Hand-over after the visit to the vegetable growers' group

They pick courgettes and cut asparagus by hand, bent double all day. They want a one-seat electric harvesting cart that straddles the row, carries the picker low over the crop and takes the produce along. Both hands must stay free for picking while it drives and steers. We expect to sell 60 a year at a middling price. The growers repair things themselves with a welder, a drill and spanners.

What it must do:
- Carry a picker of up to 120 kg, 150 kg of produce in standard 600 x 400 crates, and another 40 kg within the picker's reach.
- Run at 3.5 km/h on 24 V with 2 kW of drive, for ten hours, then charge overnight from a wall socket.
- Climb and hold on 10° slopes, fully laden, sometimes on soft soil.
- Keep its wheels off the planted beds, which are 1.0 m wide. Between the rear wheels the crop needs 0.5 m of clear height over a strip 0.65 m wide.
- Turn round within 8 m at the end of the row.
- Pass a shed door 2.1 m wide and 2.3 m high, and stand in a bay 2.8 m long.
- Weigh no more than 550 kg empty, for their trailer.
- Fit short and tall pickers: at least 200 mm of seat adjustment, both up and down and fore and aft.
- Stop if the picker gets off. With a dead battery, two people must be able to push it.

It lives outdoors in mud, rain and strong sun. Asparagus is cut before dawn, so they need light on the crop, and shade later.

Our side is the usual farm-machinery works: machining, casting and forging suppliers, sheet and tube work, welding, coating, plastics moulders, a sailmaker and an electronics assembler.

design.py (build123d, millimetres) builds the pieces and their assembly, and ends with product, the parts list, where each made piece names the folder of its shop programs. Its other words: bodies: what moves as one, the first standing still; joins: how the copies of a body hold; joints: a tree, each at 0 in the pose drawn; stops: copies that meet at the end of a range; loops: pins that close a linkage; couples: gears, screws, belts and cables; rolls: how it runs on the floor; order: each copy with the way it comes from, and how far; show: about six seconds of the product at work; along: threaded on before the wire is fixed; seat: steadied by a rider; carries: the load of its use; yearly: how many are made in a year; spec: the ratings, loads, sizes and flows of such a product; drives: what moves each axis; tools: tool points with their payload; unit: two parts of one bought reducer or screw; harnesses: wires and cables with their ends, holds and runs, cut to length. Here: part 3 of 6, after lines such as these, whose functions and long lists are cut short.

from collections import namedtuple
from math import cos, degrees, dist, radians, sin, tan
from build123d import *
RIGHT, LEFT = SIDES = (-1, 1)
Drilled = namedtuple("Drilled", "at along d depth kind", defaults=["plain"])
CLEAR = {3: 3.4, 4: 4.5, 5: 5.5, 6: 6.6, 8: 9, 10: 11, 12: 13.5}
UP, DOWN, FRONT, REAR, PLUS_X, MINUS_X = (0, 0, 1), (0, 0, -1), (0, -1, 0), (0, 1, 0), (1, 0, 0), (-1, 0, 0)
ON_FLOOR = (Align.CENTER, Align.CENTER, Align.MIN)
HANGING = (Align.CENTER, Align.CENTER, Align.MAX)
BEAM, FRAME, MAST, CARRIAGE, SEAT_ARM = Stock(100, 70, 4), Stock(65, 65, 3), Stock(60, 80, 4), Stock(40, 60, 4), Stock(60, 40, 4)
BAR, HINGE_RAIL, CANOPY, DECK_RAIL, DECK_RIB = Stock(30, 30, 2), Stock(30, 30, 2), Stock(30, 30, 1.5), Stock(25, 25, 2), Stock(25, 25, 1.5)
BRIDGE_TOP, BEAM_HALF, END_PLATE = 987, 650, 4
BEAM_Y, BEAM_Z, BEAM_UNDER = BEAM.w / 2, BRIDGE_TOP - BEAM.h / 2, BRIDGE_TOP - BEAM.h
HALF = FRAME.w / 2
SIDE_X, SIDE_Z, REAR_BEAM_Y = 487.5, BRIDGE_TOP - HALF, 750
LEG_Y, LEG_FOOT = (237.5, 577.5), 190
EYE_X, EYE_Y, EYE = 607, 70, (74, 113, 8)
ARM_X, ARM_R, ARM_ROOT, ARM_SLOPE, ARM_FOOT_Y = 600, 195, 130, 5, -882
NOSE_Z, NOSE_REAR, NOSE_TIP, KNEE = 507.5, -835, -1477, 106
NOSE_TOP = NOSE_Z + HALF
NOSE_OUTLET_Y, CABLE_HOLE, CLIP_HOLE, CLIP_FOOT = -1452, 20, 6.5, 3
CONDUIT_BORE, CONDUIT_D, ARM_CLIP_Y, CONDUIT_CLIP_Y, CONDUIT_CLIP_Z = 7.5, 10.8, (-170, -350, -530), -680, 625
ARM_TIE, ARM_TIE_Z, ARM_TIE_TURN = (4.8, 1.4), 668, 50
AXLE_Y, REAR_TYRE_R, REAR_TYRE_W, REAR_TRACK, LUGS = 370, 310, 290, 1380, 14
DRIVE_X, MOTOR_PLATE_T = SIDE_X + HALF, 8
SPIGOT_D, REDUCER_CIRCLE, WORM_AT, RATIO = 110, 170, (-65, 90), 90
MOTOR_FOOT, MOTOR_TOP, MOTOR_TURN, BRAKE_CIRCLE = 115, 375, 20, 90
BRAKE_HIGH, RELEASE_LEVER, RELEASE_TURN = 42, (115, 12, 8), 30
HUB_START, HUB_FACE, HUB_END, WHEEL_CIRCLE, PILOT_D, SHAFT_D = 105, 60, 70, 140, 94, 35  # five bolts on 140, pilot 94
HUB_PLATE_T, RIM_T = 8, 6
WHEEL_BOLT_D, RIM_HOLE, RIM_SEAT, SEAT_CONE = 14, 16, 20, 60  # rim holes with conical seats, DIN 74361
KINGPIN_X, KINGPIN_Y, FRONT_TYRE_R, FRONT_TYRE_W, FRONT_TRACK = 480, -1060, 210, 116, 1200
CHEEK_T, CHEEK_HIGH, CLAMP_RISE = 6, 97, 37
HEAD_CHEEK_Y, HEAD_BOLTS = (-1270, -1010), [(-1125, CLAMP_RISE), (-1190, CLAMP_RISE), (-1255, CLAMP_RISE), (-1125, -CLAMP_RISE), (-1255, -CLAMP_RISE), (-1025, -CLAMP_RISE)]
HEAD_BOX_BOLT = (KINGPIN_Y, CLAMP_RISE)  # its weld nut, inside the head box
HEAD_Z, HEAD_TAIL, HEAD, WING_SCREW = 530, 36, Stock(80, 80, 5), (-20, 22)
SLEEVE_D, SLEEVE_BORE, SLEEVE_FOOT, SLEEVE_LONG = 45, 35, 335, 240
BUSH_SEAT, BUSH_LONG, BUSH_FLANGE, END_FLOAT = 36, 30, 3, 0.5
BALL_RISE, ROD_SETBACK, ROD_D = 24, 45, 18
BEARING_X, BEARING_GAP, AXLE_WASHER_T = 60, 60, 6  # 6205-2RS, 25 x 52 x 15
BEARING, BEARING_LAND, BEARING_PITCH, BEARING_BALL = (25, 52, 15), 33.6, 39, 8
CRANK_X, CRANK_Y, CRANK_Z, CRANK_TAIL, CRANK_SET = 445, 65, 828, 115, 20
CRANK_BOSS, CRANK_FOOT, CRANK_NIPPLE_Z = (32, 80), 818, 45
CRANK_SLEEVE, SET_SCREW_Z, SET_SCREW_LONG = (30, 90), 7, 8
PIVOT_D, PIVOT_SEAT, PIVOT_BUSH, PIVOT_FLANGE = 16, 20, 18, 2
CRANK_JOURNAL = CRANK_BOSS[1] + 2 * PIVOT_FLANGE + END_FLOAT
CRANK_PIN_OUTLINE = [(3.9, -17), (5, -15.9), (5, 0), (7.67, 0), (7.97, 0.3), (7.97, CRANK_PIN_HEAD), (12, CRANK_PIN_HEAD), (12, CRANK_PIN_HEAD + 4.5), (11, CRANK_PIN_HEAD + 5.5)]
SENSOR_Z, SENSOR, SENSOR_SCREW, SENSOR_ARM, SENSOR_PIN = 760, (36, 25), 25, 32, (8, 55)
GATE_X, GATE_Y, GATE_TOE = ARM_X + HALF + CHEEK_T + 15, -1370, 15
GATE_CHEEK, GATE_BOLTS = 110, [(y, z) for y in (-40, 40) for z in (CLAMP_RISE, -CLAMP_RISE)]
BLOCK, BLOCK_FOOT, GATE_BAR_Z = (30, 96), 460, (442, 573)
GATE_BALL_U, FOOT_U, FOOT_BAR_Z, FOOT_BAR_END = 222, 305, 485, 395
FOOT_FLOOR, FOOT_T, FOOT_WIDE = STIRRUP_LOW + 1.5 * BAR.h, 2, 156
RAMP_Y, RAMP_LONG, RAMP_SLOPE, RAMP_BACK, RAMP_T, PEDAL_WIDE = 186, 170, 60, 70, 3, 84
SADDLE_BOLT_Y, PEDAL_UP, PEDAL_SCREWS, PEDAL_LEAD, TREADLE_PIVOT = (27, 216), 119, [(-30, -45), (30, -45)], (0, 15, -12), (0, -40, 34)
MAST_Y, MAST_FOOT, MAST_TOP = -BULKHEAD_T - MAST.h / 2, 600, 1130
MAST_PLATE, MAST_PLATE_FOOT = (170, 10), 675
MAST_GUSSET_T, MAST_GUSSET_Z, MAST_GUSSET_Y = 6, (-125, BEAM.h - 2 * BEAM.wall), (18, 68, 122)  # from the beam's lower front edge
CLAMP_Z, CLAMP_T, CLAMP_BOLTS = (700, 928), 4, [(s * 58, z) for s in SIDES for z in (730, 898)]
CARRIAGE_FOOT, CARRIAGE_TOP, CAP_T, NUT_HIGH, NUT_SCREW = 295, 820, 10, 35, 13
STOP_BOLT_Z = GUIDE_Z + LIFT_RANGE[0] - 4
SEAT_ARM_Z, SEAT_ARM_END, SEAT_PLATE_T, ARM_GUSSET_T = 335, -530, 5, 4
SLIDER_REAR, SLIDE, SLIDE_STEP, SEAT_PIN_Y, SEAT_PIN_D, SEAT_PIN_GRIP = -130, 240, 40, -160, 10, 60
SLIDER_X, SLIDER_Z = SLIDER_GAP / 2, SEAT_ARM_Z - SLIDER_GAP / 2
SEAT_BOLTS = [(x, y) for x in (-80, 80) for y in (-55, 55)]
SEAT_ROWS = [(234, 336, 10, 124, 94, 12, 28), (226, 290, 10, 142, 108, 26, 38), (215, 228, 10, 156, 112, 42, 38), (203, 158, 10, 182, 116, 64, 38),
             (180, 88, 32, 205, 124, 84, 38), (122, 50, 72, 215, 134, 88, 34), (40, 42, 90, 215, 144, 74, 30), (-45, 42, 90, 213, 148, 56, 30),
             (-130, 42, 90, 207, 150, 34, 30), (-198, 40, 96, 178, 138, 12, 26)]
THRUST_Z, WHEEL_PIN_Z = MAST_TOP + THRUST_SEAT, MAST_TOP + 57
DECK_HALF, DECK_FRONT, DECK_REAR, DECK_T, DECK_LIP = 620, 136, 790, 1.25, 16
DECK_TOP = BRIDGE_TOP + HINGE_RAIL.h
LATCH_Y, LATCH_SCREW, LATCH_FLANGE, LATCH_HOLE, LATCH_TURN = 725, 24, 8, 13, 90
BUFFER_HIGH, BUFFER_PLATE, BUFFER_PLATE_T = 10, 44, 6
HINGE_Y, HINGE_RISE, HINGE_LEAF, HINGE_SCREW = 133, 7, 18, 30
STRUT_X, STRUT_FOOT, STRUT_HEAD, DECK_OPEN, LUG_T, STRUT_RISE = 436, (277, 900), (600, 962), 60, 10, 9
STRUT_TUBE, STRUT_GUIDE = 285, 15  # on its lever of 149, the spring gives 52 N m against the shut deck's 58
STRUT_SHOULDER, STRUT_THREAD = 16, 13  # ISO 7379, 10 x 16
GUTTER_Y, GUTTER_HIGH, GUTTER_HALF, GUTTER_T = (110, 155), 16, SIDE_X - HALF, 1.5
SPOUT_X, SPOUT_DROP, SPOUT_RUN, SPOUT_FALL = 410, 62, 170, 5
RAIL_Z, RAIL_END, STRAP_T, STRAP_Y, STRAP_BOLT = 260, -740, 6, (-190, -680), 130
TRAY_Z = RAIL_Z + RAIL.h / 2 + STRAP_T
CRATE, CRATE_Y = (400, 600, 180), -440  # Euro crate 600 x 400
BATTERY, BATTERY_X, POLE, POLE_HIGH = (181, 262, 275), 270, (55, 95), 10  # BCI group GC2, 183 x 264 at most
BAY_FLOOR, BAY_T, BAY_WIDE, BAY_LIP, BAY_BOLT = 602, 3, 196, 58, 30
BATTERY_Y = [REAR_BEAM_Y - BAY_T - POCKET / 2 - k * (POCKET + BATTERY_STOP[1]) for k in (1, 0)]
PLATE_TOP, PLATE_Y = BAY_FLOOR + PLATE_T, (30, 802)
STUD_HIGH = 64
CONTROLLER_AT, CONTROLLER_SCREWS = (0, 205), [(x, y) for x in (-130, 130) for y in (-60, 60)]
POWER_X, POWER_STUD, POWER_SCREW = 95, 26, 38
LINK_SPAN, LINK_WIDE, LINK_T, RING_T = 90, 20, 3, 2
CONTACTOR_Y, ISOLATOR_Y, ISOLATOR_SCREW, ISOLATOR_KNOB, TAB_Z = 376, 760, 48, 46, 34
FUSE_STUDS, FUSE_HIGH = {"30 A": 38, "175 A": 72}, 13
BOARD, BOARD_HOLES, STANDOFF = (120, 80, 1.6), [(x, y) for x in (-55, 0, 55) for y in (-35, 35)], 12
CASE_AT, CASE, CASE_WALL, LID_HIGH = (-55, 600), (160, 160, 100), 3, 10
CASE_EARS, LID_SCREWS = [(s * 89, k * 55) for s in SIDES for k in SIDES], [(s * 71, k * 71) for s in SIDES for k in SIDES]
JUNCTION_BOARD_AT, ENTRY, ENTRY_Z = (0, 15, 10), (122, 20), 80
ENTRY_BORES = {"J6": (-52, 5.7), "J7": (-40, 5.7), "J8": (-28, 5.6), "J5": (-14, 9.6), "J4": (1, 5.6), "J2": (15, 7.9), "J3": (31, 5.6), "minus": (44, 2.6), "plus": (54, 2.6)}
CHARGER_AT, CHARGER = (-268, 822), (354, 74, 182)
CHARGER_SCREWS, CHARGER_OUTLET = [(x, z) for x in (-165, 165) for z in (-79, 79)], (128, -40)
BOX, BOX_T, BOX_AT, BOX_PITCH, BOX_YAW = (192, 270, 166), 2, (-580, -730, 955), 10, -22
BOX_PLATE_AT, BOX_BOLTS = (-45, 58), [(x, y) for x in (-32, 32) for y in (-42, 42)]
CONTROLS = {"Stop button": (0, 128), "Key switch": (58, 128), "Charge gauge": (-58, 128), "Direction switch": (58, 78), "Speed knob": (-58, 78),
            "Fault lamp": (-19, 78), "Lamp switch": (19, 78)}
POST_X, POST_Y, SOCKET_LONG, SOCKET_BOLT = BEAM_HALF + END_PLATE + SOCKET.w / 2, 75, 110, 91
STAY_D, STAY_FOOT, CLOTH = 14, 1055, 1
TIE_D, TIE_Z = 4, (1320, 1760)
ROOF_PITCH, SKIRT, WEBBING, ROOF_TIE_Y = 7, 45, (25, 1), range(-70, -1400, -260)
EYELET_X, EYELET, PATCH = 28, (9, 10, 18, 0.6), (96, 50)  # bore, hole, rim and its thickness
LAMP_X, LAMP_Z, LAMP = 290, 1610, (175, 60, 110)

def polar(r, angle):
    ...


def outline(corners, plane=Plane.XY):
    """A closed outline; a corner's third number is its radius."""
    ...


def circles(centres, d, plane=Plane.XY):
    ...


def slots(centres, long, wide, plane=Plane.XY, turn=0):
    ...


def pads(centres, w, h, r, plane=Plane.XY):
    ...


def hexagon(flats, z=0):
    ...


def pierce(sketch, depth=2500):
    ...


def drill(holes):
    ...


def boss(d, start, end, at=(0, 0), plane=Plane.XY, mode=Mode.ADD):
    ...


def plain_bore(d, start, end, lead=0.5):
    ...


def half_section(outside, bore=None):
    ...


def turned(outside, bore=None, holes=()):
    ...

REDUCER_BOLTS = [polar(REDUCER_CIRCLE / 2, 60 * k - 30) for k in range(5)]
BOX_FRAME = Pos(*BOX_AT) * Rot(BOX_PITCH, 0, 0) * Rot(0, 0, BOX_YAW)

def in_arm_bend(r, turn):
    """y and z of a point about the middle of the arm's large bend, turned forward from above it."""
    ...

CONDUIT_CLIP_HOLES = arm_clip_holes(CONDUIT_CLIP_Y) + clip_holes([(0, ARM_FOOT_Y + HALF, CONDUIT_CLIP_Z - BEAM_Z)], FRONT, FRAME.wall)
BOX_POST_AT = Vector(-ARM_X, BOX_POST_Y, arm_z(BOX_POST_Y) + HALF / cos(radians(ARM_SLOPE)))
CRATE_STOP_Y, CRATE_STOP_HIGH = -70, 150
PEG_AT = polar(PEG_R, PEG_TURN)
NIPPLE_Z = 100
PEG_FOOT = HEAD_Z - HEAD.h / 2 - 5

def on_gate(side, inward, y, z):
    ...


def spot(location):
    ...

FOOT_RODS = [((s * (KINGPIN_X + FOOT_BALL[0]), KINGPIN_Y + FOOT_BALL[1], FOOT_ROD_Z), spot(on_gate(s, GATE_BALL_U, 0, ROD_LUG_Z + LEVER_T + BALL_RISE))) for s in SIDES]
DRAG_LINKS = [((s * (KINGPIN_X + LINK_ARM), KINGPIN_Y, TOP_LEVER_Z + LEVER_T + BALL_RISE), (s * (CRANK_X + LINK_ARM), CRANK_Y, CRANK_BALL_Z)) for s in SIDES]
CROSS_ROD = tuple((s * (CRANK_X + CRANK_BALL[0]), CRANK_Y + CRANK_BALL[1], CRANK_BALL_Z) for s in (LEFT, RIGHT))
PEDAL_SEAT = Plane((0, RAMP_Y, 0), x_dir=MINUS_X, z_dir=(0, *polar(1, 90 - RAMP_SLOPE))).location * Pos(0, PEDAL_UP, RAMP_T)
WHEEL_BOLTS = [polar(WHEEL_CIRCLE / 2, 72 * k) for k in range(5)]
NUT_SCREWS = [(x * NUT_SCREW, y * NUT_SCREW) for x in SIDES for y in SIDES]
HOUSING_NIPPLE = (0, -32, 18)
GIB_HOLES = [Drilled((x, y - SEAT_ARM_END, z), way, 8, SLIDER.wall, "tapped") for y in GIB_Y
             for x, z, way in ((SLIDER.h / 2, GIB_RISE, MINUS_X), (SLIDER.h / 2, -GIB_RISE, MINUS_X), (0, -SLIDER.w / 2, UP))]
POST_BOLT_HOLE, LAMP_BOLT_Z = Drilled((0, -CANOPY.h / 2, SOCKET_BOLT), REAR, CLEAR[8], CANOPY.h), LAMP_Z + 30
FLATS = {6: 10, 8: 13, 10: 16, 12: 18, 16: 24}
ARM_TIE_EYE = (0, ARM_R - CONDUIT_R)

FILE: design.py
def make_arm_tie():
    wide, t = ARM_TIE
    with BuildPart() as band:
        extrude(pads([(0, 0)], FRAME.w + 2 * t, FRAME.h + 2 * t, 2 * FRAME.wall + t), amount=wide / 2, both=True)
        extrude(pads([(0, HALF + CLIP_FOOT)], 8, 5, 1), amount=wide / 2 + t, both=True)
        boss(CONDUIT_D + 2 * t, -wide / 2, wide / 2, ARM_TIE_EYE)
        pierce(pads([(0, 0)], FRAME.w, FRAME.h, 2 * FRAME.wall) + circles([ARM_TIE_EYE], CONDUIT_D))
    return band.part


def make_grease_nipple():
    with BuildPart() as nipple:
        revolve(half_section([(3, -5), (3, 4), (2, 7), (3.2, 9), (2, 11)]), Axis.Z)
        extrude(hexagon(7), amount=4)
    return nipple.part


def make_nut_cap():
    with BuildPart() as cap:
        Cylinder(17, 34, align=ON_FLOOR)
        fillet(cap.edges().sort_by(Axis.Z)[-1], 5)
        extrude(hexagon(FLATS[16] - 0.08), amount=30, mode=Mode.SUBTRACT)
    return cap.part


def ball_stud(d, long, rise, ball):
    with BuildPart() as stud:
        Cylinder(d / 2, long, align=HANGING)
        extrude(hexagon(FLATS[d]), amount=d / 3)
        Cylinder(ball / 3.6, rise, align=ON_FLOOR)
        with Locations((0, 0, rise)):
            Sphere(ball / 2)
    return stud.part


def make_ball_socket():
    with BuildPart() as socket:
        revolve(half_section([(12, -5.5), (14, -3), (14, 7), (9, 13)]), Axis.Z)
        boss(12, 11, ROD_SETBACK + 18, plane=Plane.YZ)
        Sphere(9.04, mode=Mode.SUBTRACT)
    return socket.part


# ---------------------------------------------------------------- wheels
def make_rear_tyre():
    half, r = REAR_TYRE_W / 2, REAR_TYRE_R
    lug = [(-72, -12), (-56, -24), (22, 56, 120), (72, half + 5), (46, half + 5), (2, 66, 120)]

    def section(crown, wide, bead):
        return outline([(153, -bead), (205, -wide, 50), (crown - 10, -wide, 20), (crown, -45), (crown, 45), (crown - 10, wide, 20), (205, wide, 50), (153, bead)], Plane.XZ)
    with BuildPart() as tyre:
        planes = [Plane.YZ.rotated((0, 0, 3 + k * 180 / LUGS)).offset(220) for k in range(2 * LUGS)]
        extrude(Sketch([outline([(u, v * (-1) ** k, *bend) for u, v, *bend in lug], plane).face() for k, plane in enumerate(planes)]), amount=100)
        revolve(outline([(r - 60, half), (r - 12, half), (r, 45), (r, -45), (r - 12, -half), (r - 60, -half)], Plane.XZ), Axis.Z, mode=Mode.INTERSECT)
        revolve(section(r - 26, half - 5, 108), Axis.Z)
        revolve(section(r - 36, half - 15, 96), Axis.Z, mode=Mode.SUBTRACT)
    return tyre.part


def rim_section(seat, half, well):
    outside = [(seat + 14, -half - 9), (seat + 14, -half - 6), (seat, -half), (seat, -half + 22), (seat - well, -half + 34)]
    inside = [(seat - 3, -half - 3), (seat - 3, -half + 20), (seat - well - 3, -half + 32)]
    return half_section(outside + [(r, -z) for r, z in outside[::-1]], inside + [(r, -z) for r, z in inside[::-1]])


RIM_DISC = DRIVE_X + HUB_START + HUB_FACE - REAR_TRACK / 2


def make_rear_rim():
    with BuildPart() as rim:
        revolve(rim_section(153, 111, 18), Axis.Z)
        boss(266, RIM_DISC, RIM_DISC + RIM_T)
        Hole(PILOT_D / 2)
        with Locations(*((x, y, RIM_DISC + RIM_T) for x, y in WHEEL_BOLTS)):
            CounterSinkHole(RIM_HOLE / 2, RIM_SEAT / 2, RIM_T, SEAT_CONE)
    return rim.part


def make_front_tyre():
    half, r, pitches = FRONT_TYRE_W / 2, FRONT_TYRE_R, 40
    zigzag = [(-17, -5), (0, 1), (17, -5), (17, -1), (0, 5), (-17, -1)]
    with BuildPart() as tyre:
        revolve(outline([(102, -38), (150, -half - 3, 50), (r - 5, -half + 8, 14), (r, -20), (r, 20), (r - 5, half - 8, 14), (150, half + 3, 50), (102, 38)], Plane.XZ), Axis.Z)
        planes = [Plane.YZ.rotated((0, 0, k * 360 / pitches)).offset(r - 7) for k in range(pitches)]
        extrude(Sketch([outline([(u, v + z) for u, v in zigzag], plane).face() for plane in planes for z in (-27, -9, 9, 27)]), amount=10, mode=Mode.SUBTRACT)
        with Locations((0, 0, -46), (0, 0, 46)), PolarLocations(r, 40):
            Box(18, 4, 22, mode=Mode.SUBTRACT)
        revolve(outline([(102, -30), (150, -half + 5, 42), (r - 14, -half + 17, 10), (r - 14, half - 17, 10), (150, half - 5, 42), (102, 30)], Plane.XZ), Axis.Z, mode=Mode.SUBTRACT)
    return tyre.part


def make_front_rim():
    inner = KINGPIN_X + BEARING_X - FRONT_TRACK / 2
    outer, seat = inner + BEARING_GAP + 30, 51.99 / 2  # 52 M7
    with BuildPart() as rim:
        revolve(rim_section(102, 40, 12), Axis.Z)
        revolve(outline([(30, 14), (50, 14), (70, -2), (88, -2), (88, 2), (72, 2), (52, 18), (30, 18)], Plane.XZ), Axis.Z)
        revolve(half_section([(31, inner), (31, outer)], [(seat, inner), (seat, inner + 15), (23, inner + 15), (23, outer - 15), (seat, outer - 15), (seat, outer)]), Axis.Z)
    return rim.part


def make_wheel_bearing_inner():
    bore, _, wide = BEARING
    with BuildPart() as race:
        Cylinder(BEARING_LAND / 2, wide, align=ON_FLOOR)
        Hole(bore / 2)
        revolve(circles([(BEARING_PITCH / 2, wide / 2)], BEARING_BALL, Plane.XZ), Axis.Z)
    return race.part


def make_wheel_bearing_outer():
    _, outside, wide = BEARING
    with BuildPart() as race:
        Cylinder(outside / 2, wide, align=ON_FLOOR)
        Hole(BEARING_LAND / 2 + 0.05)
        revolve(circles([(BEARING_PITCH / 2, wide / 2)], BEARING_BALL + 0.1, Plane.XZ), Axis.Z, mode=Mode.SUBTRACT)
    return race.part


# ---------------------------------------------------------------- gearmotor and brake
# The worm stage is 15:1 and does not lock itself: with both brakes lifted, the cart can be pushed or towed
REDUCER_BEARING_X = (-122, 68)  # 32009, 45 x 75 x 20


def reducer_case(side):
    with BuildPart() as case:
        boss(196, -130, 0, plane=Plane.YZ)
        boss(SPIGOT_D, 0, 100, plane=Plane.YZ)
        chamfer(case.edges().group_by(Axis.X)[-1], 2)
        boss(76, -85, MOTOR_FOOT, WORM_AT)
        boss(124, MOTOR_FOOT - 14, MOTOR_FOOT, WORM_AT)
        for d, start, end in ((150, -96, -34), (64, -124, 100), (75, -122, -102), (75, 68, 100)):
            boss(d, start, end, plane=Plane.YZ, mode=Mode.SUBTRACT)
        for d, start, end in ((40, -55, 55), (25.1, -78, MOTOR_FOOT)):
            boss(d, start, end, WORM_AT, mode=Mode.SUBTRACT)
        drill([Drilled((0, y, z), MINUS_X, 10, 22) for y, z in REDUCER_BOLTS])
        if side == RIGHT:
            mirror(about=Plane.YZ, mode=Mode.REPLACE)
    return case.part


HUB_KEY, HUB_KEY_Z = (10, 8, 63), HUB_START + 34  # DIN 6885 A


def make_reducer_output():
    with BuildPart() as shaft:
        revolve(half_section([(22.45, -122), (22.45, -101.9), (27, -101.9), (27, -80), (70, -80), (72.8, WORM_AT[0]), (70, -50), (27, -50), (27, 67.9), (22.45, 67.9), (22.45, HUB_START),
                              (SHAFT_D / 2, HUB_START), (SHAFT_D / 2, HUB_START + HUB_END - 3), (SHAFT_D / 2 - 1, HUB_START + HUB_END - 2)]), Axis.Z)
        extrude(slots([(0, HUB_KEY_Z)], HUB_KEY[2], HUB_KEY[0], Plane.YZ.offset(SHAFT_D / 2 - 5), 90), amount=8, mode=Mode.SUBTRACT)
        drill([Drilled((0, 0, HUB_START + HUB_END - 2), DOWN, 12, 28)])
    return shaft.part


def make_reducer_seal():
    """A lip seal 45 x 75 x 8, its rim and lips drawn free."""
    return turned([(38.1, 0), (38.1, 8)], [(34, 0), (34, 5), (26, 5), (25, 1), (23, 1), (21.9, 2.5), (23, 5), (23, 6.5), (22.1, 8)])


def make_reducer_worm():
    return turned([(12.5, -77), (12.5, -54.9), (16, -54.9), (17, 0), (16, 54.9), (12.5, 54.9), (12.5, MOTOR_FOOT)], [(0, -77), (0, 80), (7, 80), (7, MOTOR_FOOT)])


BRAKE_SCREWS = [polar(BRAKE_CIRCLE / 2, 90 + 120 * k) for k in range(3)]
MOTOR_LEADS = (0, -88, MOTOR_TOP - 22)


def make_motor_stator():
    with BuildPart() as stator:
        revolve(half_section([(60, MOTOR_FOOT), (60, MOTOR_TOP - 3), (57, MOTOR_TOP)],
                             [(8.55, MOTOR_FOOT), (8.55, MOTOR_FOOT + 16), (42, MOTOR_FOOT + 16), (42, MOTOR_TOP - 16), (8.55, MOTOR_TOP - 16), (8.55, MOTOR_TOP)]), Axis.Z)
        extrude(pads([(0, MOTOR_LEADS[2] - 6)], 56, 48, 5, Plane.XZ.offset(52)), amount=-MOTOR_LEADS[1] - 52)
        drill([Drilled((x, y, MOTOR_TOP), DOWN, 5, 13) for x, y in BRAKE_SCREWS])
    return stator.part


def make_motor_armature():
    with BuildPart() as armature:
        revolve(half_section([(7, 82), (7, MOTOR_FOOT), (8.5, MOTOR_FOOT), (8.5, MOTOR_FOOT + 16.1), (14, MOTOR_FOOT + 16.1), (14, 140), (34, 140), (41, 158),
                              *((r, MOTOR_TOP - z) for r, z in ((41, 72), (34, 54), (22, 54), (22, 24), (14, 24), (14, 16.1), (8.5, 16.1), (8.5, 0)))]), Axis.Z)
        extrude(hexagon(14, MOTOR_TOP), amount=16)
    return armature.part


def make_brake_magnet():
    with BuildPart() as magnet:
        revolve(half_section([(52, 0), (52, BRAKE_HIGH - 2), (50, BRAKE_HIGH)], [(12, 0), (12, 4), (39, 4), (39, 12.4), (12, 12.4), (12, 34), (6.05, 34), (6.05, BRAKE_HIGH)]), Axis.Z)
        # Stops for the lever, which can be fitted to either side
        stops = [polar(18, 90 - s * (90 - MOTOR_TURN) + k * (RELEASE_TURN / 2 + 30)) for s in SIDES for k in SIDES]
        extrude(circles(stops, 6, Plane.XY.offset(BRAKE_HIGH)), amount=RELEASE_LEVER[2])
        pierce(circles(BRAKE_SCREWS, CLEAR[5]))
    return magnet.part


def make_brake_lever():  # its cam lifts the brake, and a spring in the unit turns it back
    long, wide, high = RELEASE_LEVER
    with BuildPart() as lever:
        revolve(half_section([(10, -12), (10, -8.1), (6, -8.1), (6, 0), (12, 0), (12, high)]), Axis.Z)
        extrude(slots([(long / 2, 0)], long, wide, Plane.XY.offset(1)), amount=high - 2)
    return lever.part


def make_brake_disc():
    with BuildPart() as disc:
        boss(76, 4.2, 12.2)
        pierce(hexagon(14))
    return disc.part


# ---------------------------------------------------------------- seat, lift and deck fittings
def seat_section(y, z, tilt, half, flat, bolster, t):
    plane = Plane((0, y, z), x_dir=(1, 0, 0), z_dir=(0, -sin(radians(tilt)), -cos(radians(tilt))))
    face = [(half, bolster - 12), (half - 12, bolster), (0.6 * flat + 0.4 * half - 4, 0.3 * bolster), (flat - 10, 0), (flat / 2, 0)]
    back = [(half, bolster - 12), (0.4 * flat + 0.6 * half + 4, 0.4 * bolster - t + 2), (flat - 5, -t), (flat / 2, -t)]
    with BuildSketch(plane) as section:
        with BuildLine():
            for points in (face, back):
                Spline(*points, *[(-x, h) for x, h in points[::-1]])
        make_face()
    return section.sketch


def make_seat():
    y, z, tilt = SEAT_ROWS[2][:3]
    back = Plane((0, y, z), x_dir=(1, 0, 0), z_dir=(0, -cos(radians(tilt)), sin(radians(tilt))))
    with BuildPart() as seat:
        loft([seat_section(*row) for row in SEAT_ROWS])
        extrude(pads([(x, h) for x in (-70, 0, 70) for h in (-76, -5)], 64, 65, 9, back.offset(-8)) + pads([(0, 60)], 180, 52, 9, back.offset(-8)), amount=16)
        extrude(pads([(0, y) for y in (-128, -58, 12)], 264, 64, 12, Plane.XY.offset(34)), amount=15)
        extrude(pads([(0, 0)], 200, 146, 15), amount=20)
        drill([Drilled((x, y, 0), UP, 8, 16) for x, y in SEAT_BOLTS] + [Drilled((s * 38, 128, 100), DOWN, 16, 110) for s in SIDES])
    return seat.part


def make_armrest():
    with BuildPart() as rest:
        extrude(pads([(0, -20)], 52, 280, 16), amount=34)
        fillet(rest.edges().group_by(Axis.Z)[-1], 13)
        drill([Drilled((0, s * 50, 0), UP, 6, 14) for s in SIDES])
    return rest.part


SCREW_FOOT = 795


def make_lift_screw():
    shoulder, top = MAST_TOP - 22.5 - SCREW_FOOT, MAST_TOP + 72 - SCREW_FOOT
    return turned([(9, 0), (10, 1), (10, shoulder), (7.5, shoulder), (7.5, top)], holes=[Drilled((-8, 0, WHEEL_PIN_Z - SCREW_FOOT), PLUS_X, 6, 16)])


def make_lift_nut():
    with BuildPart() as nut:
        extrude(pads([(0, 0)], CARRIAGE.w, CARRIAGE.w, 8), amount=NUT_HIGH)
        Hole(10.05)
        pierce(circles(NUT_SCREWS, CLEAR[5]))
    return nut.part


KNOB_R = 32


def make_handwheel():
    with BuildPart() as wheel:
        revolve(half_section([(15, 0), (15, 26), (45, 28, 8), (45, 50, 8)], [(7.5, 0), (7.5, 32), (0, 32), (0, 50)]), Axis.Z)
        drill([Drilled((-16, 0, 15), PLUS_X, 6, 32), Drilled((0, -KNOB_R, 50), DOWN, 8, 14)])
    return wheel.part


def make_crank_knob():
    return turned([(4, -11), (4, 0), (7, 0), (7, 42), (13, 44), (13, 58), (25, 62, 4), (25, 78, 6)])


def make_seat_pin():
    r = SEAT_PIN_D / 2
    return turned([(r - 1, -SEAT_PIN_GRIP - 9), (r, -SEAT_PIN_GRIP - 8), (r, 0), (8, 0), (8, 14), (17, 20, 3), (17, 28, 3), (5, 28), (5, 32)])


def hinge_leaf(side):
    """RIGHT lies forward and carries the pin; LEFT lies rearward and turns on it."""
    with BuildPart() as leaf:
        extrude(pads([(0, side * 15)], 90, 28, 4, Plane.XY.offset(-HINGE_RISE)), amount=5)
        boss(15, -46, 46, plane=Plane.YZ, mode=Mode.SUBTRACT)
        for start, end in ([(-45, -20.2), (20.2, 45)] if side == RIGHT else [(-20, 20)]):
            boss(13.6, start, end, plane=Plane.YZ)
            extrude(outline([(0, -6), (side * 10, -6), (side * 10, -2), (0, 0)], Plane.YZ.offset(start)), amount=end - start)
        boss(6 if side == RIGHT else 6.1, -45, 45, plane=Plane.YZ, mode=Mode.ADD if side == RIGHT else Mode.SUBTRACT)
        pierce(circles([(s * HINGE_SCREW, side * HINGE_LEAF) for s in SIDES], CLEAR[5]))
    return leaf.part


def make_deck_buffer():
    return turned([(11, 0), (12.5, 1.5), (12.5, BUFFER_HIGH), (3, BUFFER_HIGH), (3, BUFFER_HIGH + 10)])


LATCH_BOSS, LATCH_LUG, LATCH_SHAFT = (32, 10), (4, 12, 3), 11.5
CAM_Z, CAM_T, CAM_SQUARE = SIDE_Z - HALF - END_FLOAT - DECK_TOP, 4, 8


def make_latch_body():
    (d, high), (wide, long, deep) = LATCH_BOSS, LATCH_LUG
    with BuildPart() as body:
        extrude(slots([(0, 0)], 2 * LATCH_SCREW + 16, d - 10), amount=LATCH_FLANGE)
        revolve(half_section([(d / 2, 0), (d / 2, high, 1)]), Axis.Z)
        Hole(LATCH_SHAFT / 2 + 0.05)
        boss(16.2, 1.9, 5.1, mode=Mode.SUBTRACT)
        # The walls of this pocket end the handle's quarter turn
        extrude(outline([(wide / 2, -wide / 2), (wide / 2, long + 1), (-long - 1, long + 1, long), (-long - 1, -wide / 2)], Plane.XY.offset(high)), amount=-deep, mode=Mode.SUBTRACT)
        drill([Drilled((s * LATCH_SCREW, 0, 0), UP, 5, LATCH_FLANGE - 0.8) for s in SIDES])
    return body.part


def make_latch_handle():
    r, top, (wide, long, deep) = LATCH_SHAFT / 2, LATCH_BOSS[1] + 0.2, LATCH_LUG
    with BuildPart() as handle:
        revolve(half_section([(r, CAM_Z), (r, 2), (8, 2), (8, 5), (r, 5), (r, top), (14, top), (14, top + 2), (7, top + 5), (7, 29)]), Axis.Z)
        extrude(pads([(0, 29)], 15, 10, 4, Plane.YZ), amount=32, both=True)
        with Locations((0, long / 2, top)):
            Box(wide, long, deep, align=HANGING)
        with Locations((0, 0, CAM_Z)):
            Box(CAM_SQUARE, CAM_SQUARE, CAM_T - 0.2, align=HANGING)
        drill([Drilled((0, 0, CAM_Z - CAM_T), UP, 6, 15)])
    return handle.part


def make_latch_cam():  # reaches under the rear beam
    with BuildPart() as cam:
        extrude(slots([(0, 20)], 60, 20, Plane.XY.offset(CAM_Z), 90), amount=-CAM_T)
        with Locations((0, 0, CAM_Z)):
            Box(CAM_SQUARE, CAM_SQUARE, CAM_T, align=HANGING, mode=Mode.SUBTRACT)
    return cam.part


STRUT_LONG = dist(STRUT_FOOT, STRUT_HEAD)


def make_strut_tube():
    with BuildPart() as tube:
        revolve(half_section([(4, 6), (4, 30), (9, 30), (9, STRUT_TUBE)],
                             [(0, 6), (0, 50), (7.5, 50), (7.5, STRUT_TUBE - STRUT_GUIDE), (4.05, STRUT_TUBE - STRUT_GUIDE), (4.05, STRUT_TUBE)]), Axis.Z)
        boss(18, STRUT_RISE - STRUT_SHOULDER + 0.2, STRUT_RISE - 0.2, plane=Plane.YZ)
        pierce(circles([(0, 0)], 10.1, Plane.YZ))
    return tube.part


def strut_stroke():
    opened = Pos(0, HINGE_Y, DECK_TOP + HINGE_RISE) * Rot(DECK_OPEN, 0, 0) * Pos(0, STRUT_HEAD[0] - HINGE_Y, STRUT_HEAD[1] - DECK_TOP - HINGE_RISE)
    return dist(spot(opened)[1:], STRUT_FOOT) - STRUT_LONG


def make_strut_rod():
    piston = STRUT_TUBE - STRUT_GUIDE - strut_stroke() - STRUT_LONG
    with BuildPart() as rod:
        revolve(half_section([(7.45, piston - 12), (7.45, piston), (4, piston), (4, -6)]), Axis.Z)
        boss(18, 0.2 - STRUT_RISE, STRUT_SHOULDER - 0.2 - STRUT_RISE, plane=Plane.YZ)
        pierce(circles([(0, 0)], 10.1, Plane.YZ))
    return rod.part

def make_crate():
    (wide, long, high), ribs = CRATE, range(32, 133, 25)
    with BuildPart() as crate:
        extrude(pads([(0, 0)], wide - 14, long - 14, 10), amount=high)
        for z, band in ((0, 12), *((z, 6) for z in ribs), (high - 8, 8)):
            extrude(pads([(0, 0)], wide, long, 16, Plane.XY.offset(z)), amount=band)
        extrude(pads([(66 * k, 0) for k in range(-2, 3)], 3, long - 2, 1) + pads([(0, 72 * k) for k in range(-3, 4)], wide - 2, 3, 1), amount=ribs[-1])
        extrude(pads([(x * (wide / 2 - 20), y * (long / 2 - 20)) for x in SIDES for y in SIDES], 38, 38, 15), amount=high + 8)
        extrude(pads([(0, 0)], wide - 22, long - 22, 8, Plane.XY.offset(9)), amount=high, mode=Mode.SUBTRACT)
        for z in ribs:
            extrude(pads([(0, 0)], wide - 17, long - 17, 9, Plane.XY.offset(z + 1)), amount=4, mode=Mode.SUBTRACT)
        extrude(pads([(0, 0)], wide - 22, long - 22, 8), amount=5, mode=Mode.SUBTRACT)
        for plane in (Plane.XZ, Plane.YZ):
            pierce(pads([(0, high - 25)], 110, 26, 8, plane))
        pierce(circles([(x, y) for x in (-120, 0, 120) for y in (-200, 0, 200)], 12))  # drains
    return crate.part


def make_curtain_tie():  # taut round the post and through both eyelets
    post, reach = CANOPY.w / 2, EYELET_X - TIE_D
    front, back = post - EYELET[3], post + 2 * CLOTH + EYELET[3]

    def loop(grow, r):
        half = [(post + grow, -post - grow, r), (post + grow, front - grow), (reach + grow, front - grow, r), (reach + grow, back + grow, r)]
        return outline(half + [(-x, *rest) for x, *rest in half[::-1]])
    with BuildPart() as tie:
        extrude(loop(TIE_D, 5), amount=TIE_D / 2, both=True)
        with Locations((0, -post - 10, 0)):
            Sphere(9)
        pierce(loop(0, 1))
    return tie.part


def make_eyelet():  # as set, with its washer
    bore, hole, rim, t = EYELET
    return turned([(rim / 2, -t), (rim / 2, 0), (hole / 2, 0), (hole / 2, 2 * CLOTH), (rim / 2, 2 * CLOTH), (rim / 2, 2 * CLOTH + t)], plain_bore(bore, -t, 2 * CLOTH + t))


def make_roof_tie():  # sewn under the curtain's top edge and buckled round the rail
    wide, t = WEBBING
    with BuildPart() as strap:
        extrude(pads([(0, 0)], CANOPY.w + 2 * t, CANOPY.h + 2 * t, 2 * CANOPY.wall + t), amount=wide / 2, both=True)
        extrude(pads([(CANOPY.w / 2 + 3.5, 0)], 6, 22, 2), amount=wide / 2 + 3, both=True)
        pierce(pads([(0, 0)], CANOPY.w, CANOPY.h, 2 * CANOPY.wall))
    return strap.part


# ---------------------------------------------------------------- bought electrics
def make_battery():
    wide, long, high = BATTERY
    with BuildPart() as battery:
        extrude(pads([(0, 0)], wide, long, 8), amount=high)
        chamfer(battery.edges().group_by(Axis.Z)[0], 4)
        for s in SIDES:
            boss(24, high, high + POLE_HIGH, (POLE[0], s * POLE[1]))
            boss(8, high, high + POLE_HIGH + 16, (POLE[0], s * POLE[1]))
        extrude(circles([(-45, y) for y in (-80, 0, 80)], 30, Plane.XY.offset(high)), amount=12)
    return battery.part


CONTROLLER_STUDS = {"B+": (95, 55), "B-": (30, 55), "right A": (-95, -62), "right B": (-95, -34), "left A": (95, -62), "left B": (95, -34)}
CONTROLLER_SOCKETS = {"signal": ((-45, 50), 34), "right brake": ((-55, -5), 16), "left brake": ((55, -5), 16), "steering": ((0, -45), 16)}  # Deutsch DT
COIL_FACE, COIL_TABS, TAP_OUTLET = 31, 20, (-56, 0, 10)


def make_controller():
    with BuildPart() as controller:
        extrude(pads([(0, 0)], 280, 160, 6), amount=4)
        extrude(pads([(0, 0)], 240, 156, 10), amount=STUD_HIGH - 6)
        extrude(circles(list(CONTROLLER_STUDS.values()), 18), amount=STUD_HIGH)
        extrude(circles(list(CONTROLLER_STUDS.values()), 8), amount=STUD_HIGH + 14)
        for at, wide in CONTROLLER_SOCKETS.values():
            extrude(pads([at], wide + 4, 20.5, 2), amount=STUD_HIGH + 4)
            extrude(pads([at], wide, 16.5, 0.5, Plane.XY.offset(STUD_HIGH - 10)), amount=14, mode=Mode.SUBTRACT)
            extrude(pads([at], wide - 6, 1.6, 0.5), amount=STUD_HIGH + 2)  # the row of contacts
        extrude(pads([(0, TAB_Z)], 6.3, 0.8, 0.2, Plane.XZ), amount=-85)
        pierce(circles(CONTROLLER_SCREWS, CLEAR[5]))
    return controller.part


def power_block(wide, long, studs, screw):
    extrude(pads([(0, 0)], 2 * screw + 16, 30, 6), amount=4)
    extrude(pads([(0, 0)], wide, long, 6), amount=STUD_HIGH - 6)
    extrude(circles(studs, 18), amount=STUD_HIGH)
    extrude(circles(studs, 8), amount=STUD_HIGH + 14)
    pierce(circles([(s * screw, 0) for s in SIDES], CLEAR[5]))


CONTACTOR_STUDS, ISOLATOR_STUDS = [(0, s * POWER_STUD) for s in SIDES], [(s * POWER_STUD, -14) for s in SIDES]


def make_contactor():
    with BuildPart() as contactor:
        power_block(56, 76, CONTACTOR_STUDS, POWER_SCREW)
        boss(36, -COIL_FACE, COIL_FACE, (0, TAB_Z), Plane.YZ)
        extrude(pads([(s * COIL_TABS / 2, TAB_Z) for s in SIDES], 6.3, 0.8, 0.2, Plane.YZ), amount=-COIL_FACE - 7)
    return contactor.part


def make_isolator():  # its knob stands outside the rear panel
    face = REAR_BEAM_Y + FRAME.w + 6 - ISOLATOR_Y
    with BuildPart() as isolator:
        power_block(76, 56, ISOLATOR_STUDS, ISOLATOR_SCREW)
        boss(ISOLATOR_KNOB, -face, 0, (0, TAB_Z), Plane.XZ)
        extrude(pads([(0, TAB_Z)], 12, ISOLATOR_KNOB - 3, 4, Plane.XZ.offset(-face)), amount=-20)
    return isolator.part


def make_tap_fuse():
    outlet, _, z = TAP_OUTLET
    with BuildPart() as fuse:
        extrude(slots([(-10, 0)], 38, 18), amount=RING_T)
        extrude(pads([(outlet + 20, 0)], 40, 20, 4, Plane.XY.offset(-6 - RING_T)), amount=28)
        extrude(pads([(0, z)], 6.3, 0.8, 0.2, Plane.YZ.offset(outlet)), amount=-7)
        pierce(circles([(0, 0)], CLEAR[8]))
    return fuse.part


JUNCTION_POSTS = [(JUNCTION_BOARD_AT[0] + x, JUNCTION_BOARD_AT[1] + y) for x, y in BOARD_HOLES]
CASE_INSERTS = [*(Drilled((x, y, JUNCTION_BOARD_AT[2]), DOWN, 3, 6) for x, y in JUNCTION_POSTS), *(Drilled((x, y, CASE[2]), DOWN, 4, 12) for x, y in LID_SCREWS)]


def make_board_case():
    wide, long, high = CASE
    with BuildPart() as case:
        extrude(pads([(0, 0)], wide, long, 8), amount=high)
        extrude(pads(CASE_EARS, 22, 18, 4), amount=4)
        extrude(pads([(0, 0)], wide - 2 * CASE_WALL, long - 2 * CASE_WALL, 5, Plane.XY.offset(CASE_WALL)), amount=high, mode=Mode.SUBTRACT)
        extrude(pads(LID_SCREWS, 13, 13, 5), amount=high)
        extrude(circles(JUNCTION_POSTS, 6), amount=JUNCTION_BOARD_AT[2])
        boss(17, -long / 2 - 6, -long / 2, (0, ENTRY_Z), Plane.XZ)  # breather
        pierce(pads([(0, ENTRY_Z)], *ENTRY, 4, Plane.XZ.offset(long / 2)), 5)
        pierce(circles(CASE_EARS, CLEAR[5]))
        drill(CASE_INSERTS)
    return case.part


def make_cable_entry():
    wide, high = ENTRY
    with BuildPart() as entry:
        extrude(pads([(0, 0)], wide + 10, high + 10, 6, Plane.XZ), amount=8)
        extrude(pads([(0, 0)], wide, high, 4, Plane.XZ), amount=-8)
        for x, d in ENTRY_BORES.values():
            pierce(circles([(x, 0)], d, Plane.XZ))
    return entry.part


def make_case_lid():
    wide, long, _ = CASE
    with BuildPart() as lid:
        extrude(pads([(0, 0)], wide, long, 8), amount=LID_HIGH)
        chamfer(lid.edges().group_by(Axis.Z)[-1], 1.5)
        extrude(pads([(0, 0)], wide - 2 * CASE_WALL, long - 2 * CASE_WALL, 5), amount=LID_HIGH - CASE_WALL, mode=Mode.SUBTRACT)
        extrude(pads(LID_SCREWS, 13, 13, 5), amount=LID_HIGH)
        pierce(circles(LID_SCREWS, CLEAR[4]))
    return lid.part


SENSOR_LEAD = (SENSOR[0] / 2, 0, 16)


def make_steering_sensor():
    d, high = SENSOR
    with BuildPart() as sensor:
        extrude(slots([(0, 0)], 2 * SENSOR_SCREW + 14, 14), amount=4)
        revolve(half_section([(d / 2, 0), (d / 2, high, 2)], [(0, 0), (0, 9.9), (6.1, 9.9), (6.1, 14.1), (4.05, 14.1), (4.05, high)]), Axis.Z)
        pierce(circles([(s * SENSOR_SCREW, 0) for s in SIDES], CLEAR[5]))
    return sensor.part


def make_sensor_fork():
    with BuildPart() as fork:
        revolve(half_section([(6, 10), (6, 14), (4, 14), (4, SENSOR[1] + 8)]), Axis.Z)
        extrude(pads([(0, SENSOR_ARM / 2)], 18, SENSOR_ARM + 18, 4, Plane.XY.offset(SENSOR[1] + 4)), amount=3)
        pierce(slots([(0, SENSOR_ARM + 6)], 30, SENSOR_PIN[0] + 0.1, turn=90))
    return fork.part


def make_main_fuse():
    studs = [(0, y) for y in FUSE_STUDS.values()]
    with BuildPart() as fuse:
        extrude(pads([(0, 38)], 24, 100, 6), amount=LINK_T)
        extrude(circles(studs, 20), amount=-POLE_HIGH)
        extrude(pads(studs, 22, 22, 3), amount=FUSE_HIGH)
        extrude(circles(studs, 8), amount=FUSE_HIGH + 14)
        pierce(circles([(0, 0)], CLEAR[8]))
    return fuse.part


def make_charger():
    wide, deep, high = CHARGER
    with BuildPart() as charger:
        extrude(pads([(0, 0)], wide, high, 5, Plane.XZ), amount=deep)
        chamfer(charger.edges().group_by(Axis.Y)[0], 2)
        extrude(slots([CHARGER_OUTLET], 50, 24, Plane.XZ), amount=-10)
        extrude(pads([(-110, -deep / 2)], 34, 26, 4, Plane.XY.offset(-high / 2)), amount=-8)  # capped mains inlet
        pierce(circles(CHARGER_SCREWS, CLEAR[5], Plane.XZ))
    return charger.part


CONTROL_DEEP = 34


def control_barrel():
    revolve(half_section([(9, -CONTROL_DEEP), (9, -16), (11, -16), (11, 0), (14, 0), (14, 2), (12, 4)]), Axis.Z)


def make_stop_button():
    with BuildPart() as button:
        control_barrel()
        revolve(half_section([(8, 4), (8, 16), (20, 18), (20, 30, 8)]), Axis.Z)
    return button.part


def selector(wide, thick, high):
    with BuildPart() as switch:
        control_barrel()
        extrude(pads([(0, 0)], thick, wide, thick / 2 - 0.2, Plane.XY.offset(4)), amount=high)
    return switch.part


def round_control(d, high):
    with BuildPart() as control:
        control_barrel()
        revolve(half_section([(d / 2, 4), (d / 2, 3 + high), (d / 2 - 1, 4 + high)]), Axis.Z)
    return control.part


def make_pedal_base():
    _, y, z = TREADLE_PIVOT
    with BuildPart() as base:
        extrude(pads([(0, 0)], PEDAL_WIDE, 170, 8), amount=14)
        extrude(pads([(0, -68)], PEDAL_WIDE, 34, 8), amount=40)
        extrude(pads([(s * 38, y - 4) for s in SIDES], 8, 32, 2), amount=z + 7)
        boss(8, -38, 38, (y, z), Plane.YZ)
        boss(15, PEDAL_LEAD[2], 0, PEDAL_LEAD[:2])
        drill([Drilled((x, y, 0), UP, 6, 12) for x, y in PEDAL_SCREWS])
    return base.part


TREADLE_TRAVEL = 15


def make_treadle():
    with BuildPart() as treadle:
        tip = Rot(0, 0, TREADLE_TRAVEL) * Pos(115, 14 - TREADLE_PIVOT[2])
        y, z, _ = spot(tip)
        extrude(outline([(0, -6), (y - 12, z), (y, z), (y, z + 24, 6), (0, 8)], Plane.YZ), amount=33.8, both=True)
        boss(18, -33.8, 33.8, plane=Plane.YZ)
        pierce(circles([(0, 0)], 8.1, Plane.YZ))
    return treadle.part


def make_pedal_junction():
    with BuildPart() as box:
        extrude(pads([(0, 0)], 44, 56, 7, Plane.XZ), amount=30)
        chamfer(box.edges().group_by(Axis.Y)[0], 3)
        pierce(circles([(0, 0)], CLEAR[6], Plane.XZ))
    return box.part


def make_work_lamp():
    wide, deep, high = LAMP
    with BuildPart() as lamp:
        extrude(pads([(0, 0)], wide, high, 14, Plane.XZ), amount=deep)
        fillet(lamp.edges().group_by(Axis.Y)[0], 8)
        drill([Drilled((0, 0, LAMP_BOLT_Z - LAMP_Z), FRONT, 8, 16)])
    return lamp.part


# ---------------------------------------------------------------- where each copy stands
def aim(at, way, across=None):
    """The place whose z points along way."""
    return Plane(at, x_dir=across, z_dir=way).location


def flipped(side):
    return Rot(0, 0 if side == LEFT else 180, 0)


def turned_round(side):
    return Rot(0, 0, 0 if side == LEFT else 180)


def kingpin(side, z):
    return Pos(side * KINGPIN_X, KINGPIN_Y, z)


def crank(side, z):
    return Pos(side * CRANK_X, CRANK_Y, z)


def stub(side, out):
    return aim((side * (KINGPIN_X + out), KINGPIN_Y, FRONT_TYRE_R), (side, 0, 0), UP)


def axle(side, out):
    return aim((side * (DRIVE_X + out), AXLE_Y, REAR_TYRE_R), (side, 0, 0), UP)


def motor(side, z=0):
    return Pos(side * (DRIVE_X + WORM_AT[0]), AXLE_Y + WORM_AT[1], REAR_TYRE_R + z)


def along_gate(side, inward, z):
    return on_gate(side, inward, 0, z) * turned_round(-side)


def pedal(side):
    return on_gate(side, FOOT_U, 0, FOOT_FLOOR + FOOT_T) * PEDAL_SEAT


def mast(z):
    return Pos(0, MAST_Y, z)


def socket_place(ball, other):
    way = (Vector(other) - Vector(ball)).normalized()
    return aim(ball, way.cross(Vector(UP)).cross(way), way)


def on_panel(name, depth=0):
    x, z = CONTROLS[name]
    return BOX_FRAME * aim((x, BOX[1] / 2 - depth, z), FRONT if depth else REAR, PLUS_X)


def pole(side, y, offset):
    return side * (BATTERY_X - POLE[0]), y + offset, BATTERY_TOP + POLE_HIGH


def controller_stud(name):
    return *(a + b for a, b in zip(CONTROLLER_AT, CONTROLLER_STUDS[name])), STUD_Z


OVER = Rot(180, 0, 0)
STUD_Z = PLATE_TOP + STUD_HIGH
BATTERY_Z = BAY_FLOOR + BAY_T
BATTERY_TOP = BATTERY_Z + BATTERY[2]
MINUS_POLE, PLUS_POLE = (pole(s, BATTERY_Y[0], -POLE[1]) for s in SIDES)
FUSE_OUTLETS = {name: spot(Pos(PLUS_POLE) * Pos(0, y, FUSE_HIGH)) for name, y in FUSE_STUDS.items()}
ISOLATOR_OUTLET, ISOLATOR_INLET = ((POWER_X + x, ISOLATOR_Y + y, STUD_Z) for x, y in ISOLATOR_STUDS)
CONTACTOR_OUTLET, CONTACTOR_INLET = ((POWER_X + x, CONTACTOR_Y + y, STUD_Z) for x, y in CONTACTOR_STUDS)
# Power studs: their seat, how much lies under the nut, and the way the lead leaves
LINK_STUDS = [(CONTACTOR_OUTLET, LINK_T, FRONT), (controller_stud("B+"), LINK_T, REAR)]
LEAD_STUDS = [(MINUS_POLE, 2 * RING_T, PLUS_X), (PLUS_POLE, LINK_T, FRONT),
              *((pole(s, BATTERY_Y[row], k * POLE[1]), RING_T, (-s, 0, 0)) for s in SIDES for row, k in ((0, 1), (1, -1), (1, 1))),
              (controller_stud("B-"), RING_T, REAR), *((controller_stud(f"{name} {k}"), RING_T, (s, 0, 0)) for s, name in zip(SIDES, ("right", "left")) for k in "AB"),
              *((at, RING_T, MINUS_X) for at in FUSE_OUTLETS.values()),
              (ISOLATOR_INLET, RING_T, FRONT), (ISOLATOR_OUTLET, RING_T, FRONT), (CONTACTOR_INLET, 2 * RING_T, REAR)]
LINK_NUTS, LEAD_NUTS = ([aim(at, UP, way) * Pos(0, 0, under) for at, under, way in studs] for studs in (LINK_STUDS, LEAD_STUDS))
CASE_FRAME, SLIDER_FRAME = Pos(*CASE_AT, PLATE_TOP), Pos(SLIDER_X, SEAT_ARM_END, SLIDER_Z)
GIBS = [SLIDER_FRAME * aim(hole.at, -Vector(hole.along), REAR) for hole in GIB_HOLES]
RODS = [*FOOT_RODS, *DRAG_LINKS, CROSS_ROD]
BALLS = [pair for a, b in RODS for pair in ((a, b), (b, a))]
CLAMP_HOLES = HEAD_BOLTS + [(GATE_Y + y, z) for y, z in GATE_BOLTS]
CHEEK_OUT = HALF + CHEEK_T
SOCKETS = [Pos(-POST_X, POST_Y, BEAM_UNDER), Pos(POST_X, POST_Y, BEAM_UNDER), Pos(0, POST_Y, BRIDGE_TOP) * Rot(0, 0, 90)]
STRUT_A, STRUT_B = Vector(STRUT_X, *STRUT_FOOT), Vector(STRUT_X, *STRUT_HEAD)
SLEEVE_TOP, BLOCK_TOP = SLEEVE_FOOT + SLEEVE_LONG, BLOCK_FOOT + BLOCK[1]
GATE_FOOT, CRANK_PIN_FOOT = GATE_BAR_Z[0] - BAR.h / 2, CRANK_FOOT - PIVOT_FLANGE
HANDWHEEL_Z = WHEEL_PIN_Z - 15
CURTAIN_TIES = [Pos(x, POST_Y, z) for x in (-POST_X, POST_X, 0) for z in TIE_Z]
ALONG_ARM = (0, *polar(1, ARM_SLOPE))
LIFT_STOPS = [mast(STOP_BOLT_Z) * aim((s * (MAST.w / 2 + CLAMP_T), 0, 0), (s, 0, 0)) for s in SIDES]

places = {
    "Front beam": [Pos(0, BEAM_Y, BEAM_Z)],
    "Beam end plate": [Pos(s * BEAM_HALF, BEAM_Y, BEAM_Z) * turned_round(s) for s in SIDES],
    "Side beam": [Pos(s * SIDE_X, BEAM.w, SIDE_Z) for s in SIDES],
    "Rear beam": [Pos(0, REAR_BEAM_Y + HALF, SIDE_Z)],
    "Leg": [Pos(s * SIDE_X, y, LEG_FOOT) * turned_round(s) for s in SIDES for y in LEG_Y],
    "Motor plate": [Pos(s * (DRIVE_X + MOTOR_PLATE_T / 2), AXLE_Y, REAR_TYRE_R) for s in SIDES],
    "Arm": [Pos(s * ARM_X, 0, BEAM_Z) for s in SIDES],
    "Nose tube": [Pos(s * ARM_X, NOSE_TIP, NOSE_Z) * flipped(s) for s in SIDES],
    "Knee gusset": [Pos(s * ARM_X, ARM_FOOT_Y - HALF - KNEE / 2, NOSE_TOP + KNEE / 2) * Rot(45, 0, 0) * Pos(0, 0, -HALF) for s in SIDES],
    "Lifting eye": [Pos(s * EYE_X, EYE_Y, BRIDGE_TOP) for s in SIDES],
    "Canopy socket": SOCKETS,
    "Hinge rail": [Pos(0, HINGE_Y - HINGE_LEAF, BRIDGE_TOP + HINGE_RAIL.h / 2)],
    "Mast post": [Pos(0, MAST_PLATE[1] + HALF, MAST_PLATE_FOOT)],
    "Mast plate": [Pos(0, 0, MAST_PLATE_FOOT)],
    "Mast gusset": [Pos(s * (HALF + MAST_GUSSET_T / 2), 0, BEAM_UNDER) for s in SIDES],
    "Crank sleeve": [crank(s, CRANK_PIN_FOOT + CRANK_JOURNAL) for s in SIDES],
    "Crank pin": [crank(s, CRANK_PIN_FOOT) for s in SIDES],
    "Crank set screw": [crank(s, CRANK_PIN_FOOT + CRANK_JOURNAL + SET_SCREW_Z) * aim((0, -CRANK_PIN_OUTLINE[4][0] - SET_SCREW_LONG, 0), FRONT) for s in SIDES],
    "Tray rail": [Pos(s * SIDE_X, RAIL_END, RAIL_Z) for s in SIDES],
    "Tray strap": [Pos(s * SIDE_X, y, TRAY_Z - STRAP_T) for s in SIDES for y in STRAP_Y],
    "Crate stop": [Pos(s * SIDE_X, CRATE_STOP_Y, TRAY_Z - STRAP_T) for s in SIDES],
    "Strut lug": [Pos(STRUT_A + (STRUT_RISE + LUG_T / 2, 0, 0))],
    "Gutter": [Pos(0, 0, BRIDGE_TOP - GUTTER_HIGH)],
    "Gutter spout": [Pos(s * SPOUT_X, sum(GUTTER_Y) / 2, BRIDGE_TOP - GUTTER_HIGH + GUTTER_T) * turned_round(s) for s in SIDES],
    "Box post": [Pos(BOX_POST_AT)],
    "Box plate": [BOX_FRAME * Pos(*BOX_PLATE_AT)],
    "Large tube plug": [aim((s * ARM_X, NOSE_TIP, NOSE_Z), FRONT, PLUS_X) for s in SIDES],
    "Nose entry plug": [aim((s * ARM_X, NOSE_REAR, NOSE_Z), REAR, PLUS_X) for s in SIDES],
    "Rear beam plug": [aim((s * DECK_HALF, REAR_BEAM_Y + HALF, SIDE_Z), (s, 0, 0), UP) for s in SIDES],
    "Rail plug": [aim((s * SIDE_X, RAIL_END, RAIL_Z), FRONT, UP) for s in SIDES],
    "Stop plug": [Pos(s * SIDE_X, CRATE_STOP_Y, TRAY_Z - STRAP_T + CRATE_STOP_HIGH) for s in SIDES],
    "Hinge rail plug": [aim((s * DECK_HALF, HINGE_Y - HINGE_LEAF, BRIDGE_TOP + HINGE_RAIL.h / 2), (s, 0, 0), UP) for s in SIDES],
    "Nose grommet": [aim((s * (ARM_X + HALF), NOSE_OUTLET_Y, NOSE_Z), (s, 0, 0)) for s in SIDES],
    "Conduit clip": [Pos(s * ARM_X, 0, BEAM_Z) * aim(hole.at, -Vector(hole.along), way) for s in SIDES for hole, way in zip(CONDUIT_CLIP_HOLES, (ALONG_ARM, UP))],
    "Arm tie": [Pos(-ARM_X, *in_arm_bend(ARM_R, ARM_TIE_TURN)) * Rot(ARM_TIE_TURN - 90, 0, 0), Pos(-ARM_X, ARM_FOOT_Y, ARM_TIE_Z)],
    # Rear drives
    "Right reducer case": [Pos(-DRIVE_X, AXLE_Y, REAR_TYRE_R)],
    "Left reducer case": [Pos(DRIVE_X, AXLE_Y, REAR_TYRE_R)],
    "Reducer output": [axle(s, 0) for s in SIDES],
    "Reducer bearing": [axle(s, x) for s in SIDES for x in REDUCER_BEARING_X],
    "Reducer seal": [axle(s, 92) for s in SIDES],
    "Reducer worm": [motor(s) for s in SIDES],
    "Motor stator": [motor(s) * Rot(0, 0, -s * MOTOR_TURN) for s in SIDES],
    "Motor armature": [motor(s) for s in SIDES],
    "Brake magnet": [motor(s, MOTOR_TOP) * Rot(0, 0, -s * MOTOR_TURN) for s in SIDES],
    "Brake disc": [motor(s, MOTOR_TOP) for s in SIDES],
    "Brake lever": [motor(s, MOTOR_TOP + BRAKE_HIGH) * Rot(0, 0, 90 - s * (90 + RELEASE_TURN / 2)) for s in SIDES],
    "Brake screw": [motor(s, MOTOR_TOP + BRAKE_HIGH) * Rot(0, 0, -s * MOTOR_TURN) * Pos(*at) for s in SIDES for at in BRAKE_SCREWS],
    "Reducer bolt": [axle(s, MOTOR_PLATE_T) * Pos(z, y) for s in SIDES for y, z in REDUCER_BOLTS],
    "Hub key": [axle(s, HUB_KEY_Z) * Pos(SHAFT_D / 2 - 5, 0, 0) for s in SIDES],
    "Rear hub": [axle(s, HUB_START) for s in SIDES],
    "Hub end plate": [axle(s, HUB_START + HUB_END) for s in SIDES],
    "Hub bolt": [axle(s, HUB_START + HUB_END + HUB_PLATE_T) for s in SIDES],
    "Rear rim": [axle(s, REAR_TRACK / 2 - DRIVE_X) for s in SIDES],
    "Rear tyre": [aim((s * REAR_TRACK / 2, AXLE_Y, REAR_TYRE_R), MINUS_X, UP) for s in SIDES],
    "Wheel bolt": [axle(s, HUB_START + HUB_FACE + RIM_T) * Pos(*at) for s in SIDES for at in WHEEL_BOLTS],
    # Wheel heads
    "Inner head cheek": [Pos(s * (ARM_X - HALF - CHEEK_T / 2), KINGPIN_Y, NOSE_Z) for s in SIDES],
    "Outer head cheek": [Pos(s * (ARM_X + HALF + CHEEK_T / 2), KINGPIN_Y, NOSE_Z) for s in SIDES],
    "Clamp bolt": [aim((s * (ARM_X + CHEEK_OUT), y, NOSE_Z + z), (s, 0, 0), REAR) for s in SIDES for y, z in (*CLAMP_HOLES, HEAD_BOX_BOLT)],
    "Clamp nut": [aim((s * (ARM_X - CHEEK_OUT), y, NOSE_Z + z), (-s, 0, 0), REAR) for s in SIDES for y, z in CLAMP_HOLES],
    "Head weld nut": [aim((s * (ARM_X - CHEEK_OUT), HEAD_BOX_BOLT[0], NOSE_Z + HEAD_BOX_BOLT[1]), (-s, 0, 0), REAR) for s in SIDES],
    "Head box": [kingpin(s, HEAD_Z) * flipped(s) for s in SIDES],
    "Wing screw": [kingpin(s, HEAD_Z) * aim((s * WING_SCREW[0], -HEAD.w / 2, WING_SCREW[1]), FRONT, PLUS_X) for s in SIDES],
    "Head plug": [kingpin(s, HEAD_Z) * aim((-s * HEAD_TAIL, 0, 0), (-s, 0, 0), UP) for s in SIDES],
    "Kingpin sleeve": [kingpin(s, SLEEVE_FOOT) for s in SIDES],
    "Stop peg": [kingpin(s, PEG_FOOT) * Pos(s * PEG_AT[0], PEG_AT[1], 0) for s in SIDES],
    "Kingpin bush": [at for s in SIDES for at in (kingpin(s, SLEEVE_TOP), kingpin(s, SLEEVE_FOOT) * OVER)],
    "Grease nipple": [*(kingpin(s, SLEEVE_FOOT + NIPPLE_Z) * aim((0, -SLEEVE_D / 2, 0), FRONT) for s in SIDES), mast(MAST_TOP) * aim(HOUSING_NIPPLE, FRONT)],
